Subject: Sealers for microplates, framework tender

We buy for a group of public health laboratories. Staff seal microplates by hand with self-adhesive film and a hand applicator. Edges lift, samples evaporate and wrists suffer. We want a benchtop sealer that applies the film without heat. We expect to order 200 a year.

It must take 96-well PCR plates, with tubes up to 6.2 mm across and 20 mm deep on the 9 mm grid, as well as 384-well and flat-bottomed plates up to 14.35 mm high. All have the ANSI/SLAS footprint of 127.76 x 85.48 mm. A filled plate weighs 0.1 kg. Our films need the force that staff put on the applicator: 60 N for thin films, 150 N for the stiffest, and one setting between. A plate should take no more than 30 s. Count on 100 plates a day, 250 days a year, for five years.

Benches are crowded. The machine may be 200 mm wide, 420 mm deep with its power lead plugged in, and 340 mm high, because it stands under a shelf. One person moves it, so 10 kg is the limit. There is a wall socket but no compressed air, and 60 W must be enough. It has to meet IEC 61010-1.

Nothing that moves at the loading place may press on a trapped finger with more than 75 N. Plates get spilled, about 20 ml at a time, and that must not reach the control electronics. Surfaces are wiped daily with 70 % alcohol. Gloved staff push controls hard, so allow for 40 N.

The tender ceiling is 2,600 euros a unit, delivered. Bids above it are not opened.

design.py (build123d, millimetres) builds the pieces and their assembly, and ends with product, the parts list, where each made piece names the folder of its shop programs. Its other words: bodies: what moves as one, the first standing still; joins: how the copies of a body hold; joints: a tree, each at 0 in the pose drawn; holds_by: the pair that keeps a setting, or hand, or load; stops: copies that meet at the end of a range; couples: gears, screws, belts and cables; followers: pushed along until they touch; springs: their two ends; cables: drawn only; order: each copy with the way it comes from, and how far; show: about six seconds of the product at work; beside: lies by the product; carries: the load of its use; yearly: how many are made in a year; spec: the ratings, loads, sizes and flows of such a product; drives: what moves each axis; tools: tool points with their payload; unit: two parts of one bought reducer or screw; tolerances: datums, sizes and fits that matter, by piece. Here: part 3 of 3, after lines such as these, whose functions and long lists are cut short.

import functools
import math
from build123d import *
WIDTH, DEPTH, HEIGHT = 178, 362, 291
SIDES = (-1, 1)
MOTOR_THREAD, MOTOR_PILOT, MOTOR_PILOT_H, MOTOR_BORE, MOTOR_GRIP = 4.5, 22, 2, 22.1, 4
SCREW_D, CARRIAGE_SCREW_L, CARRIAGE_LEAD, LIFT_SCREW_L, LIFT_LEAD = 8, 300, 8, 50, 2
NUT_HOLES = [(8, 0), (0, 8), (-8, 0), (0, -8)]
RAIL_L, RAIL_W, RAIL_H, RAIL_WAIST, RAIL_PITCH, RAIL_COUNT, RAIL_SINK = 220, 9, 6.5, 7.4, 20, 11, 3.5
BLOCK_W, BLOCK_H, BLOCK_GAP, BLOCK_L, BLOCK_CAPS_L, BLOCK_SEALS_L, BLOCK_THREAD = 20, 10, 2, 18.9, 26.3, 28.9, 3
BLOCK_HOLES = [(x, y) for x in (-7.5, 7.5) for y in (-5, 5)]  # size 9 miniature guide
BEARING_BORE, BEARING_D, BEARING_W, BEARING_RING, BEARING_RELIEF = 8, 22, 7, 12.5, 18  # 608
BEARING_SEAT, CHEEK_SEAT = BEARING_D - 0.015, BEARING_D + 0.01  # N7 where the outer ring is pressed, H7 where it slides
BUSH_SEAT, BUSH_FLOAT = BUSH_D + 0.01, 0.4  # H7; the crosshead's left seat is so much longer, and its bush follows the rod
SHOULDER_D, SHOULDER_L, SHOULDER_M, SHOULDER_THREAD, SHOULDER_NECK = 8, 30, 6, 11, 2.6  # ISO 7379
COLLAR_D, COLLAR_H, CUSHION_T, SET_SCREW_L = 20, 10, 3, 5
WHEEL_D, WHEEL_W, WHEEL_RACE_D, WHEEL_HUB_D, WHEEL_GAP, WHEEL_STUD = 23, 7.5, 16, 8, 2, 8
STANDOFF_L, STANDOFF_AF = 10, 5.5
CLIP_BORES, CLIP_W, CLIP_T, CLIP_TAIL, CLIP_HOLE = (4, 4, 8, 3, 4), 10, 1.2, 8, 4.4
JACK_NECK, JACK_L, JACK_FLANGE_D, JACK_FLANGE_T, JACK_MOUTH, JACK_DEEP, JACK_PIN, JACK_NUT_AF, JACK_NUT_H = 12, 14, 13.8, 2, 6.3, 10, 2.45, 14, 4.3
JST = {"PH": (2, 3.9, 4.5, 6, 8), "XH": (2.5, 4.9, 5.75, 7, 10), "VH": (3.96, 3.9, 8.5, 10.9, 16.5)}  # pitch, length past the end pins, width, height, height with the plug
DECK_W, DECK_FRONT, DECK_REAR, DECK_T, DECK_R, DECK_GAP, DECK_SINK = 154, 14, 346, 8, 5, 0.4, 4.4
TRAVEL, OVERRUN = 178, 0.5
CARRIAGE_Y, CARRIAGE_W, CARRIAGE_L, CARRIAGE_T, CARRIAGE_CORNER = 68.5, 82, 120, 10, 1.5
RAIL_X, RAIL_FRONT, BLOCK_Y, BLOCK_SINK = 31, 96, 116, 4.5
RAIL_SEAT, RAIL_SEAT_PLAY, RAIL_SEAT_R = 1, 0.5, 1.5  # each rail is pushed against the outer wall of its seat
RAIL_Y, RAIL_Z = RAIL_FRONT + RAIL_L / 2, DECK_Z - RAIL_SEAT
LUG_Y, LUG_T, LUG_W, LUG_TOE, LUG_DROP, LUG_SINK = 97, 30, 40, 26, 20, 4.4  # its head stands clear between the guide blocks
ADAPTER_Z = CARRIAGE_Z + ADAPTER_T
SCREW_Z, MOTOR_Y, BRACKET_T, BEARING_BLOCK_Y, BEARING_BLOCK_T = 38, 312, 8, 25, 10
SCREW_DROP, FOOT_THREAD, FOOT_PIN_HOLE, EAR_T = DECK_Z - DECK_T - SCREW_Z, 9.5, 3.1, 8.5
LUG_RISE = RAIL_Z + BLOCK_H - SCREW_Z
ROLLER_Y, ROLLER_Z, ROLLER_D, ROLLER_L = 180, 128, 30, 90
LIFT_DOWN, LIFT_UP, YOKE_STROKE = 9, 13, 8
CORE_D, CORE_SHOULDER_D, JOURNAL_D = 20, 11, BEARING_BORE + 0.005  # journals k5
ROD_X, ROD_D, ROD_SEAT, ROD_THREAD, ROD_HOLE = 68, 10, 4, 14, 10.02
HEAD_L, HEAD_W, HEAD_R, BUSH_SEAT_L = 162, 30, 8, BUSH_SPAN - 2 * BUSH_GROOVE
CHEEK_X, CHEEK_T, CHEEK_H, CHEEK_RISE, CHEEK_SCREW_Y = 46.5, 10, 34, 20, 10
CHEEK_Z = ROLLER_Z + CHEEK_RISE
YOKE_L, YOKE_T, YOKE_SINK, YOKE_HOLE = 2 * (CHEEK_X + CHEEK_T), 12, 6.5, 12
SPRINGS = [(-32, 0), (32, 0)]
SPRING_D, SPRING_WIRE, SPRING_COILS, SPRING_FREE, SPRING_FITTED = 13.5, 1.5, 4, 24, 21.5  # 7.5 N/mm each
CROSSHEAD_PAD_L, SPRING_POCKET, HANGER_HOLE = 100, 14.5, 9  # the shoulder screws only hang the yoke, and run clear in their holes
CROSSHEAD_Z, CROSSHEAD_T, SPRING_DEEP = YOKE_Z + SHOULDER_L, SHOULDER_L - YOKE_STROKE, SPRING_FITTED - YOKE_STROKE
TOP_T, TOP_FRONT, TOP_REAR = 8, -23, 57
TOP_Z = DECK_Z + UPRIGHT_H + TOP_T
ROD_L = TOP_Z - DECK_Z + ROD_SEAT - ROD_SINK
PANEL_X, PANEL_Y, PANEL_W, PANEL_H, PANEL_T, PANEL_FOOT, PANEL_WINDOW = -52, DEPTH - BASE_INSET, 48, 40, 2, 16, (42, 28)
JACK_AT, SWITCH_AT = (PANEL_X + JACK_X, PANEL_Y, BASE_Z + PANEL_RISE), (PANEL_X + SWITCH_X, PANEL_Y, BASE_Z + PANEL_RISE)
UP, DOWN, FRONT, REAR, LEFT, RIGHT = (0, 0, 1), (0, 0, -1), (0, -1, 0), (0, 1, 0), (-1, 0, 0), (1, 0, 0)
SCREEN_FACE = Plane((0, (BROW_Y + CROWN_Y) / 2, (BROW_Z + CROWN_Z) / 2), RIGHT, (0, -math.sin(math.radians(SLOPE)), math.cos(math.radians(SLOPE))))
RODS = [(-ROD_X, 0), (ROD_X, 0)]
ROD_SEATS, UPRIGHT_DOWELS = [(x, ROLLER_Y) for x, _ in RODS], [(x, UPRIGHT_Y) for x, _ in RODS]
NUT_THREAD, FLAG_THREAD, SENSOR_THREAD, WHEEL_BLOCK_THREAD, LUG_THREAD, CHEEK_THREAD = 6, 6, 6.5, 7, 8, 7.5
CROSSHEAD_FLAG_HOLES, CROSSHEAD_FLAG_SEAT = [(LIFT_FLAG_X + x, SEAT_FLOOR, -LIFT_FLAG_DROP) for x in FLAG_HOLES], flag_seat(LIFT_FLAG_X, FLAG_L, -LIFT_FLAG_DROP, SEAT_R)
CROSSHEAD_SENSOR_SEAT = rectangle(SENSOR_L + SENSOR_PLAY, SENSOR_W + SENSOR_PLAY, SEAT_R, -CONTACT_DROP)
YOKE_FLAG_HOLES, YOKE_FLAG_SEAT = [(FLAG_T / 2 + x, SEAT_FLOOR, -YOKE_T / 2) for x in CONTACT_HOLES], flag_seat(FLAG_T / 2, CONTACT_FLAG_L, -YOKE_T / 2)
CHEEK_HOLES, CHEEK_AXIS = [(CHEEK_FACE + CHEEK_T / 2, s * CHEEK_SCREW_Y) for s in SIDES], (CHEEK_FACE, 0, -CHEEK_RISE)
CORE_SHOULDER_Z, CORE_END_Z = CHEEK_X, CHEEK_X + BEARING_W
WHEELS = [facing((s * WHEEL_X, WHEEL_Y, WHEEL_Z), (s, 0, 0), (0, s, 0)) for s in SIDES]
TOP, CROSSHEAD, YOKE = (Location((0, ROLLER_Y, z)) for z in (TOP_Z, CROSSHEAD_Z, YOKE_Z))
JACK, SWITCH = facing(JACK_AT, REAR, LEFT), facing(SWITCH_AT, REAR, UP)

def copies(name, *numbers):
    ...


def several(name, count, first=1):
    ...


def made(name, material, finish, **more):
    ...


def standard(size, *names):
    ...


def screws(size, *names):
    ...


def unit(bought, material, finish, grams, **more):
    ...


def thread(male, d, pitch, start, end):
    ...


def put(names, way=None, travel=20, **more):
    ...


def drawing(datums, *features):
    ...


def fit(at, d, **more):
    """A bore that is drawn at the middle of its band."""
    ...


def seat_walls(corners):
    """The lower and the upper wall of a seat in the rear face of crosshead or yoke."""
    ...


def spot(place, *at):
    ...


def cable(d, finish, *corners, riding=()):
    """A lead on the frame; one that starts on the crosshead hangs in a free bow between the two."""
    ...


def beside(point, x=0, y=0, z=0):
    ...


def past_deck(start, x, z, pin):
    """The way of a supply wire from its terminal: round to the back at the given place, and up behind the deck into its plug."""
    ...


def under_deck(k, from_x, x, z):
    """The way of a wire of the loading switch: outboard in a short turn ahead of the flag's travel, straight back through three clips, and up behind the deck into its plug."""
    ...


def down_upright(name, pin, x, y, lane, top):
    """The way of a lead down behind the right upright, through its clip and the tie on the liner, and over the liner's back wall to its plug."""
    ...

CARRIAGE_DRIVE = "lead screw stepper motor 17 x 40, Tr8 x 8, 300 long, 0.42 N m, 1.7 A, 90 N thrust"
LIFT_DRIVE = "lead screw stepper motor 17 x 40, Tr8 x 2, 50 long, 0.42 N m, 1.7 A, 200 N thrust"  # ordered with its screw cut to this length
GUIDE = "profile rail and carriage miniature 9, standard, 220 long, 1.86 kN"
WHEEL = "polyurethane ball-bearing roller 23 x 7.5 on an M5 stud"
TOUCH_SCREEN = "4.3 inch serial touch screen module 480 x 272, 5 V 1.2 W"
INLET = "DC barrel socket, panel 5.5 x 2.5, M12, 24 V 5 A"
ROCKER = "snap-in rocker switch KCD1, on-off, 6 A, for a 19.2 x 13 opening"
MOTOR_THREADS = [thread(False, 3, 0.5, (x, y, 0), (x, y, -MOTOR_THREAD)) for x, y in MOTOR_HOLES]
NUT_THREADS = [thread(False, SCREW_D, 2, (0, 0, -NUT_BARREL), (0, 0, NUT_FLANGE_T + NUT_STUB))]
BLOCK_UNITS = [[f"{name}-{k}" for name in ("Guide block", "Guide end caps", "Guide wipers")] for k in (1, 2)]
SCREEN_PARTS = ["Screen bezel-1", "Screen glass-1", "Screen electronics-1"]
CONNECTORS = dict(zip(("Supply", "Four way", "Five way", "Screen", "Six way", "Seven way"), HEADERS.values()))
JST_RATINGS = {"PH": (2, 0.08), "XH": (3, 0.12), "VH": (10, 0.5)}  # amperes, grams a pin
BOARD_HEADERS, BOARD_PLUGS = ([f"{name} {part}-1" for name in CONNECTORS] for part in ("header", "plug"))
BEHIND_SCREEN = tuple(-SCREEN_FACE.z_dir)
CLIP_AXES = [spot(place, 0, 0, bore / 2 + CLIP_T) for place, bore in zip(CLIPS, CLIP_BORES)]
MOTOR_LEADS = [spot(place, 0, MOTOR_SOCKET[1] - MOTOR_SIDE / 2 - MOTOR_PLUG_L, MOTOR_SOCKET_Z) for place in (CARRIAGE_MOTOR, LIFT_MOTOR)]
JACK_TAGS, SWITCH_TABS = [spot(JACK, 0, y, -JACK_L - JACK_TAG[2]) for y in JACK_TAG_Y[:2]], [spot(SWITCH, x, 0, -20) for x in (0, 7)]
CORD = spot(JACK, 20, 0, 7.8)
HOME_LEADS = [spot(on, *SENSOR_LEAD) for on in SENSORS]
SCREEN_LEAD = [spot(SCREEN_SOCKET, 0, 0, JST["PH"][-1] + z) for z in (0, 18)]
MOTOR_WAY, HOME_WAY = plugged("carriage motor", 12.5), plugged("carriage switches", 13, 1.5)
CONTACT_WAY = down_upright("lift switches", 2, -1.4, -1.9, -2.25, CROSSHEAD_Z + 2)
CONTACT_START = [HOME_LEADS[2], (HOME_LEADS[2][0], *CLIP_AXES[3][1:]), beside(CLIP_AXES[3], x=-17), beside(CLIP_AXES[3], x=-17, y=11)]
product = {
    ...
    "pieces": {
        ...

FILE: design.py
        **made("Roller core", "stainless steel 303", "stainless steel"),
        **made("Roller cover", "silicone", "#1d4f9c rubber"),
        **made("Pressure spring", "spring steel", "spring steel"),
        **made("Home flag", "stainless steel 304", "stainless steel"),
        **made("Contact flag", "stainless steel 304", "stainless steel"),
        **made("Liner", "steel DC01", "black paint"),
        **made("Tower stay", "steel DC01", "black paint"),
        **made("Rear panel", "steel DC01", "black paint"),
        **made("Control board", "FR4", "green"),
        # Screws on the carriage, the roller head and the motors go in with medium thread lock; none goes near the ABS.
        **screws("ISO4762 M3x8", "Rail screw", "Block screw", "Motor screw", "Nut screw", "Home switch screw"),
        **screws("ISO4762 M3x12", "Wheel block screw", "Bearing block screw"),
        **screws("ISO4762 M4x8", "Foot screw"),
        **screws("ISO4762 M4x12", "Deck screw", "Bracket screw", "Lug screw", "Cheek screw"),
        **screws("ISO4762 M5x16", "Upright screw", "Rod screw"),
        **screws("ISO7380 M3x6", "Flag screw", "Buffer screw", "Stay screw", "Board screw", "Panel screw", "Loading switch screw", "Switch clip screw"),
        "Standoff screw": {"bought": "ISO7380 M3x6", "finish": "blackened steel"},  # their heads lie on the liner's dark face
        **screws("ISO7380 M3x10", "Shell screw"),
        **screws("ISO7380 M4x8", "Clip screw", "Liner screw"),
        **screws("ISO7380 M4x12", "Post screw"),
        **standard("ISO4026 M4x5", "Collar set screw"),
        **standard("ISO2338 3x10", "Dowel"),
        **standard("ISO2338 3x16", "Adapter pin"),
        **standard("INSERT M3x6", "Shell insert"),
        **standard("TAPPING 2.2x6.5", "Screen screw"),
        **standard("BEARING 608", "Bearing inner ring", "Bearing outer ring"),
        "Carriage motor caps": unit(CARRIAGE_DRIVE, "die-cast aluminium", "aluminium", 54, threads=MOTOR_THREADS),
        "Carriage motor stator": unit(CARRIAGE_DRIVE, "laminated steel", "black paint", 220),
        "Carriage lead screw": unit(CARRIAGE_DRIVE, "stainless steel 304", "rolled steel", 99, threads=[thread(True, SCREW_D, 2, (0, 0, 3), (0, 0, CARRIAGE_SCREW_L))]),
        "Carriage lead nut": unit(CARRIAGE_DRIVE, "brass", "brass", 14, threads=NUT_THREADS),
        "Lift motor caps": unit(LIFT_DRIVE, "die-cast aluminium", "aluminium", 54, threads=MOTOR_THREADS),
        "Lift motor stator": unit(LIFT_DRIVE, "laminated steel", "black paint", 220),
        "Lift lead screw": unit(LIFT_DRIVE, "stainless steel 304", "rolled steel", 19, threads=[thread(True, SCREW_D, 2, (0, 0, 3), (0, 0, LIFT_SCREW_L))]),
        "Lift lead nut": unit(LIFT_DRIVE, "brass", "brass", 14, threads=NUT_THREADS),
        "Guide rail": unit(GUIDE, "bearing steel", "ground steel", 84),
        "Guide block": unit(GUIDE, "bearing steel", "ground steel", 14, threads=[thread(False, 3, 0.5, (x, y, BLOCK_H), (x, y, BLOCK_H - BLOCK_THREAD)) for x, y in BLOCK_HOLES]),
        "Guide end caps": unit(GUIDE, "acetal", "#1f8a55 plastic", 1.5),
        "Guide wipers": unit(GUIDE, "TPE", "#d8283c plastic", 0.5),
        "Wheel stud": unit(WHEEL, "bearing steel", "steel", 4, threads=[thread(True, 5, 0.8, (0, 0, 0), (0, 0, -WHEEL_STUD))]),
        "Wheel race": unit(WHEEL, "bearing steel", "steel", 4),
        "Wheel seals": unit(WHEEL, "rubber NBR", "black rubber", 0.1),
        "Wheel tyre": unit(WHEEL, "polyurethane", "#8f9176 plastic", 2),
        "Lift rod": unit(f"hardened and ground linear shaft 10 h6 x {ROD_L}, one end tapped M5", "hardened shaft steel", "chrome", 93, threads=[thread(False, 5, 0.8, (0, 0, 0), (0, 0, ROD_THREAD))]),
        "Ball bush": unit("linear ball bush 10 x 19 x 29, standard, 372 N", "bearing steel", "ground steel", 30),
        "Circlip": unit("shaft circlip DIN 471 19 x 1.2, groove 18 x 1.3", "spring steel", "blackened spring steel", 1.2),
        "Wave washer": unit("wave spring washer for bearing 608, 21.6 x 17.8 x 0.3, 30 N", "spring steel", "bright steel", 0.277, flexible=True),
        "Shoulder screw": unit("shoulder screw 8 x 30, M6, ISO 7379, 12.9, with thread lock", "alloy steel 12.9", "blackened steel", 19, threads=[thread(True, SHOULDER_M, 1, (0, 0, -SHOULDER_NECK), (0, 0, -SHOULDER_THREAD))]),
        "Stop collar": unit("shaft collar 10 x 20 x 10, tapped M4", "zinc steel", "zinc steel", 17, threads=[thread(False, 4, 0.7, (0, -COLLAR_D / 2, COLLAR_H / 2), (0, -ROD_D / 2, COLLAR_H / 2))]),
        "Lift buffer": unit("polyurethane buffer washer 9.8 x 19 x 3, 90 Shore A", "polyurethane rubber", "black rubber", 0.7),
        "Foot": unit("rubber foot 20 x 10 with moulded-in washer, screw hole M4, 9 kg", "rubber", "black rubber", 3.4),
        "End buffer": unit("rubber buffer 12 x 6 with moulded-in washer, screw hole M3", "rubber", "black rubber", 0.9),
        "Home switch": unit("slotted optical home switch, 3 mm slot, 5 V, open collector, with three-core lead", "PBT", "black plastic", 2),
        "Screen bezel": unit(TOUCH_SCREEN, "PC", "black plastic", 35),
        "Screen glass": unit(TOUCH_SCREEN, "glass", "#2a8fb8 glossy plastic", 25),
        "Screen electronics": unit(TOUCH_SCREEN, "FR4", "green plastic", 35),
        "Standoff": unit("hexagon standoff M3 x 10, female-female, 5.5 across flats, brass", "brass", "brass", 1.8, threads=[thread(False, 3, 0.5, (0, 0, z), (0, 0, STANDOFF_L / 2)) for z in (0, STANDOFF_L)]),
        "Wire clip": unit("nylon P-clip 4 mm, 10 wide, M4, black", "pa6", "black plastic", 0.55, flexible=True),
        "Cable clip": unit("nylon P-clip 8 mm, 10 wide, M4, black", "pa6", "black plastic", 0.75, flexible=True),
        "Lead clip": unit("nylon P-clip 3 mm, 10 wide, M4, black", "pa6", "black plastic", 0.5, flexible=True),
        "Switch clip": unit("nylon P-clip 4 mm, 10 wide, M3, black", "pa6", "black plastic", 0.55, flexible=True),
        "Cable tie": unit("cable tie 2.5 x 100, nylon, 80 N", "pa66", "black plastic", 0.2, flexible=True),
        **{f"{name} {part}": unit(f"JST {series} {kind}, {ways} pins, {JST_RATINGS[series][0]} A", "PA66", "white plastic", round(ways * JST_RATINGS[series][1], 1))
           for name, (series, ways) in CONNECTORS.items() for part, kind in (("header", "header"), ("plug", "plug with crimp contacts"))},
        "Motor plug": unit("JST PH plug with crimp contacts, 6 pins, 2 A", "PA66", "white plastic", 0.5),
        "Power socket": unit(INLET, "pa6, glass-filled", "black plastic", 2, threads=[thread(True, JACK_NECK, 1, (0, 0, -JACK_L), (0, 0, 0))]),
        "Socket contacts": unit(INLET, "brass, nickel-plated", "nickel", 0.55),
        "Socket nut": unit(INLET, "brass, nickel-plated", "nickel", 2.1, threads=[thread(False, JACK_NECK, 1, (0, 0, -PANEL_T - JACK_NUT_H), (0, 0, -PANEL_T))]),
        "Power plug": unit("angled DC barrel plug 5.5 x 2.5 on the cord of a 24 V 60 W adapter", "PVC", "black plastic", 5),
        "Power switch": unit(ROCKER, "pa66", "black plastic", 2.8),
        "Switch rocker": unit(ROCKER, "pa66", "black plastic", 0.9),
    },
    "bodies": {
        "frame": ["Base plate-1"],
        "carriage": ["Carriage plate-1", "Adapter-1", "Drive lug-1", "Carriage lead nut-1", *copies("Home flag", 1, 3), *BLOCK_UNITS[0], *BLOCK_UNITS[1], *several("Block screw", 8), *several("Lug screw", 4), *several("Nut screw", 4),
                     *several("Adapter pin", 2), *several("Wheel block", 2), *several("Wheel block screw", 4), *several("Wheel stud", 2), *copies("Flag screw", 1, 2, 5, 6)],
        "carriage rotor": ["Carriage lead screw-1", "Bearing inner ring-1"],
        "left wheel": ["Wheel tyre-1", "Wheel race-1", "Wheel seals-1"],
        "right wheel": ["Wheel tyre-2", "Wheel race-2", "Wheel seals-2"],
        "crosshead": ["Crosshead-1", "Lift lead nut-1", "Home flag-2", *several("Nut screw", 4, 5), *several("Flag screw", 2, 3), *several("Ball bush", 2), *several("Circlip", 4), "Home switch-3", *several("Home switch screw", 2, 5),
                      "Lead clip-1", "Clip screw-4"],
        "lift rotor": ["Lift lead screw-1"],
        "yoke": ["Yoke-1", *several("Roller cheek", 2), *several("Cheek screw", 4), *several("Ball bush", 2, 3), *several("Circlip", 4, 5), *several("Wave washer", 2), *several("Bearing outer ring", 2, 2),
                 *several("Shoulder screw", 2), *several("Pressure spring", 2), "Contact flag-1", *several("Flag screw", 2, 7)],
        "roller": ["Roller core-1", "Roller cover-1", *several("Bearing inner ring", 2, 2)],
        "rocker": ["Switch rocker-1"],
    },
    "joins": [
        *[[f"Shell insert-{k + 1}", shell, "press"] for k, shell in enumerate(4 * ["Base surround-1"] + 4 * ["Tower shell-1"] + 4 * ["Rear cover-1"] + 2 * ["Tower shell-1"])],
        *[[dowel, "Deck-1", "press"] for dowel in several("Dowel", 4)],
        *[[pin, "Carriage plate-1", "press"] for pin in several("Adapter pin", 2)],
        ["Adapter-1", "Carriage plate-1", "rests"],  # on its two pins, and lifts off by hand
        ["Bearing outer ring-1", "Bearing block-1", "press"],  # the screw's crests slide in this bearing, which only steadies its end
        *[[inner, "Roller core-1", "press"] for inner in several("Bearing inner ring", 2, 2)],
        ["Roller cover-1", "Roller core-1", "overmould"],
        *[[f"Lift buffer-{k + 1}", f"Lift rod-{k % 2 + 1}", "press"] for k in range(4)],
        *[[f"Circlip-{k + 1}", f"Ball bush-{bush}", "snap"] for k, bush in enumerate((1, 2, 1, 2, 3, 4, 3, 4))],
        *[[header, "Control board-1", "solder"] for header in BOARD_HEADERS],
        *[[plug, socket, "press"] for plug, socket in (*zip(BOARD_PLUGS, BOARD_HEADERS), ("Screen plug-2", "Screen electronics-1"), ("Motor plug-1", "Carriage motor caps-1"), ("Motor plug-2", "Lift motor caps-1"), ("Power plug-1", "Socket contacts-1"))],
        ["Power switch-1", "Rear panel-1", "snap"],
        ["Cable tie-1", "Liner-1", "tie"],
    ],
    "joints": [
        {"name": "carriage", "type": "slide", "on": "frame", "moves": "carriage", "at": (0, BLOCK_Y, RAIL_Z + BLOCK_H), "axis": REAR, "range": [0, TRAVEL]},
        {"name": "carriage rotor", "type": "hinge", "on": "frame", "moves": "carriage rotor", "at": (0, MOTOR_Y, SCREW_Z), "axis": REAR},
        *[{"name": name, "type": "hinge", "on": "carriage", "moves": name, "at": spot(place, 0, 0, WHEEL_GAP + WHEEL_W / 2), "axis": RIGHT} for name, place in zip(("left wheel", "right wheel"), WHEELS)],
        {"name": "lift", "type": "slide", "on": "frame", "moves": "crosshead", "at": (0, ROLLER_Y, CROSSHEAD_Z), "axis": UP, "range": [-LIFT_DOWN, LIFT_UP]},
        {"name": "lift rotor", "type": "hinge", "on": "frame", "moves": "lift rotor", "at": (0, ROLLER_Y, TOP_Z), "axis": UP},
        {"name": "yoke", "type": "slide", "on": "crosshead", "moves": "yoke", "at": (0, ROLLER_Y, CHEEK_Z - CHEEK_H / 2), "axis": UP, "range": [0, YOKE_STROKE]},
        {"name": "roller", "type": "hinge", "on": "yoke", "moves": "roller", "at": (0, ROLLER_Y, ROLLER_Z), "axis": RIGHT},
        {"name": "power switch", "type": "hinge", "on": "frame", "moves": "rocker", "at": spot(SWITCH, 0, 0, 1), "axis": RIGHT, "range": [-20, 0], "holds_by": ["Switch rocker-1", "Power switch-1"]},
    ],
    "stops": [
        {"joint": "carriage", "at": 0, "between": ["Drive lug-1", "End buffer-1"]},
        {"joint": "carriage", "at": TRAVEL, "between": ["Drive lug-1", "End buffer-2"]},
        {"joint": "lift", "at": -LIFT_DOWN, "between": ["Ball bush-3", "Lift buffer-1"]},
        {"joint": "lift", "at": LIFT_UP, "between": ["Ball bush-1", "Lift buffer-3"]},
        {"joint": "yoke", "at": 0, "between": ["Shoulder screw-1", "Crosshead-1"]},
        {"joint": "yoke", "at": YOKE_STROKE, "between": ["Yoke-1", "Crosshead-1"]},
    ],
    "couples": [
        {"follows": "carriage rotor", "drive": "carriage", "ratio": -360 / CARRIAGE_LEAD, "between": ["Carriage lead screw-1", "Carriage lead nut-1"], "unit": True},
        {"follows": "lift rotor", "drive": "lift", "ratio": -360 / LIFT_LEAD, "between": ["Lift lead screw-1", "Lift lead nut-1"], "unit": True},
        *[{"follows": name, "drive": "carriage", "between": [f"Wheel tyre-{k + 1}", "Deck-1"], "friction": True} for k, name in enumerate(("left wheel", "right wheel"))],
    ],
    "followers": [{"joint": "yoke", "between": ["Roller cover-1", "Adapter-1"], "toward": -1}],
    "springs": [{"copy": f"Pressure spring-{k + 1}", "from": ["yoke", spot(YOKE, x, y, 0)], "to": ["crosshead", spot(YOKE, x, y, SPRING_FITTED)]} for k, (x, y) in enumerate(SPRINGS)],
    # At 1.15 A each motor gives 0.2 N m at its speed: with a friction of 0.2 in the nuts, 90 N on lead 8, and 190 N on lead 2, which locks itself.
    # Freshly greased and stalling, the carriage pushes with up to 167 N, but has that current only while the roller presses a plate. With the roller up,
    # as it is whenever the carriage's nose nears the end of the deck's window, the board holds it to 0.34 A: 27 N running, and 49 N at most against a finger.
    "drives": [
        {"joint": "carriage", "by": ["Carriage motor stator-1", "Carriage lead screw-1"], "rated": 60, "peak": 90, "speed": 45, "brake": False},
        {"joint": "lift", "by": ["Lift motor stator-1", "Lift lead screw-1"], "rated": 150, "peak": 190, "speed": 6, "brake": False},
    ],
    "tools": [{"on": "Adapter-1", "at": (0, CARRIAGE_Y, ADAPTER_Z), "payload_kg": 0.1}],
    # Supply: a 24 V 2.5 A wall adapter -> cord -> socket -> rocker switch -> J1 on the control board -> 1.6 A slow fuse and series diode.
    # 24 V rail, 0.8 A at most: the two stepper drivers, each set to 1.15 A a phase; carriage motor on J2 and lift motor on J3, by four-core leads.
    # One serial line sets both drivers' current and stall threshold, and each driver's DIAG pin reports a stall or a fault to the controller.
    # The contact switch conducts while its beam is clear, and then pulls the carriage driver's current reference down to 0.73 V through two resistors, past the controller.
    # 5 V rail, 0.5 A, from a step-down converter: the touch screen on J4 by a four-core serial lead, the carriage's home and loading switches on J5,
    # and the lift's home and contact switches on J6. 3.3 V rail, 0.1 A, from a regulator: the controller and its memory. There is no brake, encoder or fan.
    # The lift stops at the contact switch, 60 N, and goes on only if the contact lies at a plate's height. A stall, an early contact, a missed switch
    # or the Stop key on the screen halts the carriage, raises the roller and then disables both drivers; the rocker switch cuts everything.
    "cables": [
        cable(3.5, "#d9d9d6 plastic", CORD, beside(CORD, x=-12), (-112, 412, 63), (-170, 420, 66), (-260, 420, 52), (-310, 420, 41), (-375, 420, 36), (-410, 420, 15), (-430, 425, 1.8), (-450, 430, 1.8)),
        cable(2, "red plastic", JACK_TAGS[0], beside(JACK_TAGS[0], y=-10), beside(SWITCH_TABS[0], y=-8.5), SWITCH_TABS[0]),
        cable(2, "red plastic", *past_deck(SWITCH_TABS[1], JACK_AT[0] + 4, JACK_AT[2] + 14, -0.5)),
        cable(2, "blue plastic", *past_deck(JACK_TAGS[1], PANEL_X - PANEL_W / 2 - 2.5, JACK_TAGS[1][2], 0.5)),
        cable(3.5, "black plastic", MOTOR_LEADS[0], beside(MOTOR_LEADS[0], x=13), beside(MOTOR_WAY[0], z=-28), *MOTOR_WAY),
        cable(3.5, "black plastic", MOTOR_LEADS[1], (0, CLIP_AXES[2][1] + 1.4, MOTOR_LEADS[1][2]), *down_upright("lift motor", 0, -1.75, 1.4, 4.5, MOTOR_LEADS[1][2])),
        cable(3.5, "grey plastic", *SCREEN_LEAD, *down_upright("screen", 0, 1.75, 1.4, 1, 272)),
        cable(2.5, "black plastic", HOME_LEADS[0], (HOME_LEADS[0][0], HOME_WAY[0][1], HOME_LEADS[0][2]), *HOME_WAY),
        cable(2.5, "black plastic", HOME_LEADS[1], beside(HOME_LEADS[1], y=8), *down_upright("lift switches", -2, 1.4, -1.7, -5, HOME_LEADS[1][2])),
        cable(CLIP_BORES[3], "black plastic", beside(CONTACT_WAY[0], x=-11), *CONTACT_WAY, riding=CONTACT_START),  # sleeved to the bore of its clip
        *[cable(1.8, f"{colour} plastic", *under_deck(k, *way)) for k, (colour, *way) in enumerate((("red", 5.5, 1, -0.55), ("blue", 3.5, 0, 1.1), ("black", -4.5, -1, -0.55)))],
    ],
    # Each rail is pushed against its seat's outer wall as it is screwed down, and the lift's home flag down onto its seat's shoulder. The screws of lug, bearing block
    # and cheeks are tightened with their pieces on the screw or the rods, which align them. Leads are laid in their open clips before the clip screws go in.
    # The wheels go on once the carriage is on its guide blocks: each wheel block is pressed down on the deck with 40 N while its screws are tightened past the tyre.
    # The carriage's nut is screwed fast after that, with the carriage run to the motor's end, so that the screw centres it; the lift's likewise, with the head lowered.
    # Last, a load cell under the roller gives the force at which the contact switch trips, and the controller stores the steps from there to each level.
    "order": [
        {"group": "front bearing", "steps": [put("Bearing block-1"), put(["Bearing outer ring-1", "Bearing inner ring-1"], REAR)]},
        {"group": "lug", "steps": [put("Drive lug-1"), put("Home flag-3", FRONT), put(several("Flag screw", 2, 5), FRONT)]},
        {"group": "carriage drive", "steps": [
            put(["Carriage motor caps-1", "Carriage motor stator-1", "Carriage lead screw-1"]), put("Motor plug-1", RIGHT),
            put("Motor bracket-1", FRONT, 310), put(several("Motor screw", 4), FRONT), put("@lug", FRONT, 115), put("Carriage lead nut-1", FRONT, 90), put("@front bearing", FRONT)]},
        {"group": "board", "steps": [put("Control board-1"), put(BOARD_HEADERS, REAR), put(several("Standoff", 6), FRONT), put(several("Board screw", 6), REAR)]},
        {"group": "liner", "steps": [put("Liner-1"), put("@board", REAR), put(several("Standoff screw", 6), FRONT)]},
        {"group": "inlet", "steps": [put("Rear panel-1"), put(["Power socket-1", "Socket contacts-1"], REAR, 25), put("Socket nut-1", FRONT, 25), put(["Power switch-1", "Switch rocker-1"], REAR, 25)]},
        *[{"group": f"{side} cheek", "steps": [put(f"Roller cheek-{k}"), put(f"Ball bush-{k + 2}", UP, 35), put(f"Circlip-{k + 4}", UP), put(f"Circlip-{k + 6}", DOWN), put(f"Wave washer-{k}", way)]}
          for k, side, way in ((1, "left", RIGHT), (2, "right", LEFT))],
        {"group": "roller", "steps": [
            put("Roller core-1"), put("Roller cover-1", RIGHT, 110), put(["Bearing outer ring-2", "Bearing inner ring-2"], LEFT), put(["Bearing outer ring-3", "Bearing inner ring-3"], RIGHT),
            put("@left cheek", LEFT), put("@right cheek", RIGHT)]},
        {"group": "yoke", "steps": [put("Yoke-1"), put("Contact flag-1", REAR), put(several("Flag screw", 2, 7), REAR)]},
        {"group": "crosshead", "steps": [
            put("Crosshead-1"), put(several("Ball bush", 2), UP, 35), put(several("Circlip", 2), UP), put(several("Circlip", 2, 3), DOWN),
            put("Lift lead nut-1", UP), put(several("Nut screw", 4, 5), UP), put("Home flag-2", REAR), put(several("Flag screw", 2, 3), REAR), put("Home switch-3", REAR), put(several("Home switch screw", 2, 5), REAR),
            put("Lead clip-1", REAR), put("Clip screw-4", REAR)]},
        {"group": "lift drive", "steps": [
            put("Top plate-1"), put(["Lift motor caps-1", "Lift motor stator-1", "Lift lead screw-1"], UP, 60), put(several("Motor screw", 4, 5), DOWN), put("Motor plug-2", REAR),
            put("Home switch-2", DOWN), put(several("Home switch screw", 2, 3), DOWN)]},
        {"group": "carriage", "steps": [put("Carriage plate-1"), put(several("Adapter pin", 2), UP), put("Home flag-1", UP), put(several("Flag screw", 2), UP)]},
        {"group": "deck", "steps": [
            put("Deck-1"), put(several("Dowel", 2), DOWN), put(several("Dowel", 2, 3), UP), put(several("Guide rail", 2), UP), put(several("Rail screw", 2 * RAIL_COUNT), UP), *[put(block, FRONT, 40) for block in BLOCK_UNITS],
            put("Home switch-1", UP), put(several("Home switch screw", 2), UP), put("Home switch-4", DOWN), put(several("Loading switch screw", 2), DOWN),
            put("Switch clip-1", DOWN), put("Switch clip screw-1", DOWN), put(several("Wire clip", 2), DOWN), put(several("Clip screw", 2), DOWN),
            put("@carriage drive", DOWN, 40), put(several("Bracket screw", 2), UP), put(several("Bearing block screw", 2), DOWN),
            put(several("Lift rod", 2), UP), put(several("Rod screw", 2), DOWN), put(several("Stop collar", 2), UP, 130), put(several("Collar set screw", 2), FRONT), put(several("Lift buffer", 2), UP, 120),
            put("@roller", UP, 115), put("@yoke", UP), put(several("Cheek screw", 4), UP), put(several("Pressure spring", 2), UP), put("@crosshead", UP, 60), put(several("Shoulder screw", 2), UP, 50),
            put(several("Lift buffer", 2, 3), UP, 30), put(several("Upright", 2), UP), put(several("Upright screw", 4), DOWN),
            put("@lift drive", UP, 60), put(several("Upright screw", 4, 5), UP), put(several("Tower stay", 2), UP), put(several("Stay screw", 2), UP),
            put("@liner", REAR, 140), put(several("Liner screw", 2), LEFT), put(several("Liner screw", 2, 3), RIGHT),
            put(BOARD_PLUGS[1:], REAR), put("Cable clip-1", REAR), put("Clip screw-3", REAR), put("Cable tie-1", in_place="tied")]},
        {"group": "tower", "steps": [
            put("Tower shell-1"), put(several("Shell insert", 4, 5), DOWN), put(several("Shell insert", 2, 13), REAR),
            put(SCREEN_PARTS, BEHIND_SCREEN, 60), put(several("Screen screw", 4), BEHIND_SCREEN)]},
        {"group": "surround", "steps": [put("Base surround-1"), put(several("Shell insert", 4), DOWN)]},
        {"group": "cover", "steps": [put("Rear cover-1"), put(several("Shell insert", 4, 9), DOWN)]},
        put("Base plate-1"), put(several("Foot", 4), DOWN), put(several("Foot screw", 4), DOWN), put(several("End buffer", 2), UP), put(several("Buffer screw", 2), UP),
        put("@inlet", UP), put(several("Panel screw", 2), UP), put(several("Deck post", 6), UP), put(several("Post screw", 6), DOWN),
        put("@deck", UP, 60), put(several("Deck screw", 6), UP), put("Supply plug-1", REAR), put("@carriage", UP, 30), put(several("Block screw", 8), UP), put(several("Lug screw", 4), UP),
        *[step for k, way in ((1, LEFT), (2, RIGHT)) for step in (put(f"Wheel block-{k}", way), put(several("Wheel block screw", 2, 2 * k - 1), way), put([f"Wheel {part}-{k}" for part in ("stud", "race", "seals", "tyre")], way))],
        *[put(copies("Nut screw", *pair), path=[(0, -20, 0), (s * WIDTH / 2, 0, 0)]) for s, pair in zip(SIDES, ((2, 3), (1, 4)))],
        put("@tower", FRONT, 250), put(several("Stay screw", 2, 3), REAR), put("Screen plug-2", path=[tuple(-JST["PH"][-1] * SCREEN_FACE.z_dir), (0, 120, 0)]),
        put("@surround", FRONT, 160), put("@cover", REAR, 170), put(several("Shell screw", 12), DOWN),
        put("Power plug-1", REAR), put("Adapter-1", UP, 15), put("Tray adapter-1", UP),
    ],
    "beside": ["Tray adapter-1"],
    "show": [
        {"move": {"lift": LIFT_UP}, "seconds": 0.6},
        {"move": {"carriage": 60}, "seconds": 0.8},
        {"move": {"lift": -7}, "seconds": 0.8},
        {"move": {"carriage": 165, "roller": 400}, "seconds": 1.3},
        {"move": {"carriage": 60, "roller": 0}, "seconds": 1.3},
        {"move": {"lift": LIFT_UP}, "seconds": 0.7},
        {"move": {"carriage": 0}, "seconds": 0.8},
    ],

    "tolerances": {
        "Bearing block": drawing([], fit((0, 0, -BEARING_W / 2), BEARING_SEAT)),
        "Roller cheek": drawing([], fit(beside(CHEEK_AXIS, x=BEARING_W / 2), CHEEK_SEAT), fit((0, 0, -CHEEK_H / 2), BUSH_SEAT)),
        "Roller core": drawing([], *[{"at": (0, 0, s * (CORE_END_Z - BEARING_W / 2)), "d": JOURNAL_D, "size": "js5", "ra": 0.4} for s in SIDES]),
        # From the deck's underside, the screw's axis and the threads for the nut meet within 0.2 in height, and the nut floats 0.25.
        "Deck": drawing([(0, MOTOR_Y - BRACKET_T / 2, -DECK_T)], *[fit((x, y, -ROD_SEAT / 2), ROD_HOLE, position=0.04) for x, y in ROD_SEATS],
                        *[{"at": at, "place": 0.03} for s in SIDES for at in ((s * RAIL_X, RAIL_Y + RAIL_PITCH / 2, -RAIL_SEAT), (s * (RAIL_X + RAIL_W / 2), RAIL_Y, -RAIL_SEAT / 2))]),
        "Motor bracket": drawing([(0, SCREW_DROP, -BRACKET_T / 2)], {"at": (0, 0, -BRACKET_T / 2), "d": MOTOR_BORE, "position": 0.05}),
        "Drive lug": drawing([(0, LUG_RISE, -LUG_T / 2)], *[{"at": (x, y, -NUT_THREAD / 2), "d": 3, "position": 0.1} for x, y in NUT_HOLES]),
        # The rods' pitch differs by 0.08 at most from deck to top plate, 0.02 over the cheeks' travel; the crosshead's floating seat takes 0.2 each way.
        "Top plate": drawing([(0, TOP_REAR / 2, -TOP_T), (0, 0, -TOP_T / 2)], *[fit((x, y, -TOP_T / 2), ROD_HOLE, position=0.04) for x, y in RODS]),
        # From the faces that the shoulder screws bear on, the seats put the contact flag's finger within 0.7 of its place under the beam, and 0.6 of the slot's middle.
        "Crosshead": drawing([(CROSSHEAD_PAD_L / 2, 0, 0), (0, 0, -CROSSHEAD_T / 2)], fit((*RODS[1], -BUSH_SEAT_L / 2), BUSH_SEAT, position=0.04),
                             *[fit((RODS[0][0] + s * (BUSH_FLOAT + BUSH_SEAT) / 2, 0, -BUSH_SEAT_L / 2), BUSH_SEAT, position=0.04) for s in SIDES],
                             *seat_walls(CROSSHEAD_SENSOR_SEAT), seat_walls(CROSSHEAD_FLAG_SEAT)[0]),
        "Yoke": drawing([(YOKE_HOLE, 0, 0)], *seat_walls(YOKE_FLAG_SEAT)),
    },
    "carries": [{"on": ["Adapter-1"], "newtons": 150}],
    "spec": {
        "size": [WIDTH, DEPTH, HEIGHT], "grams": 8400, "volts": 24, "watts": 60,  # the adapter's rating; the machine draws 19 W at most
        "mates": [["Motor bracket-1", "NEMA 17"], ["Top plate-1", "NEMA 17"]],
        "loads": [{"on": "Roller cover-1", "newtons": 150, "way": UP, "at": (0, ROLLER_Y, ROLLER_Z - ROLLER_D / 2)}],
    },
}
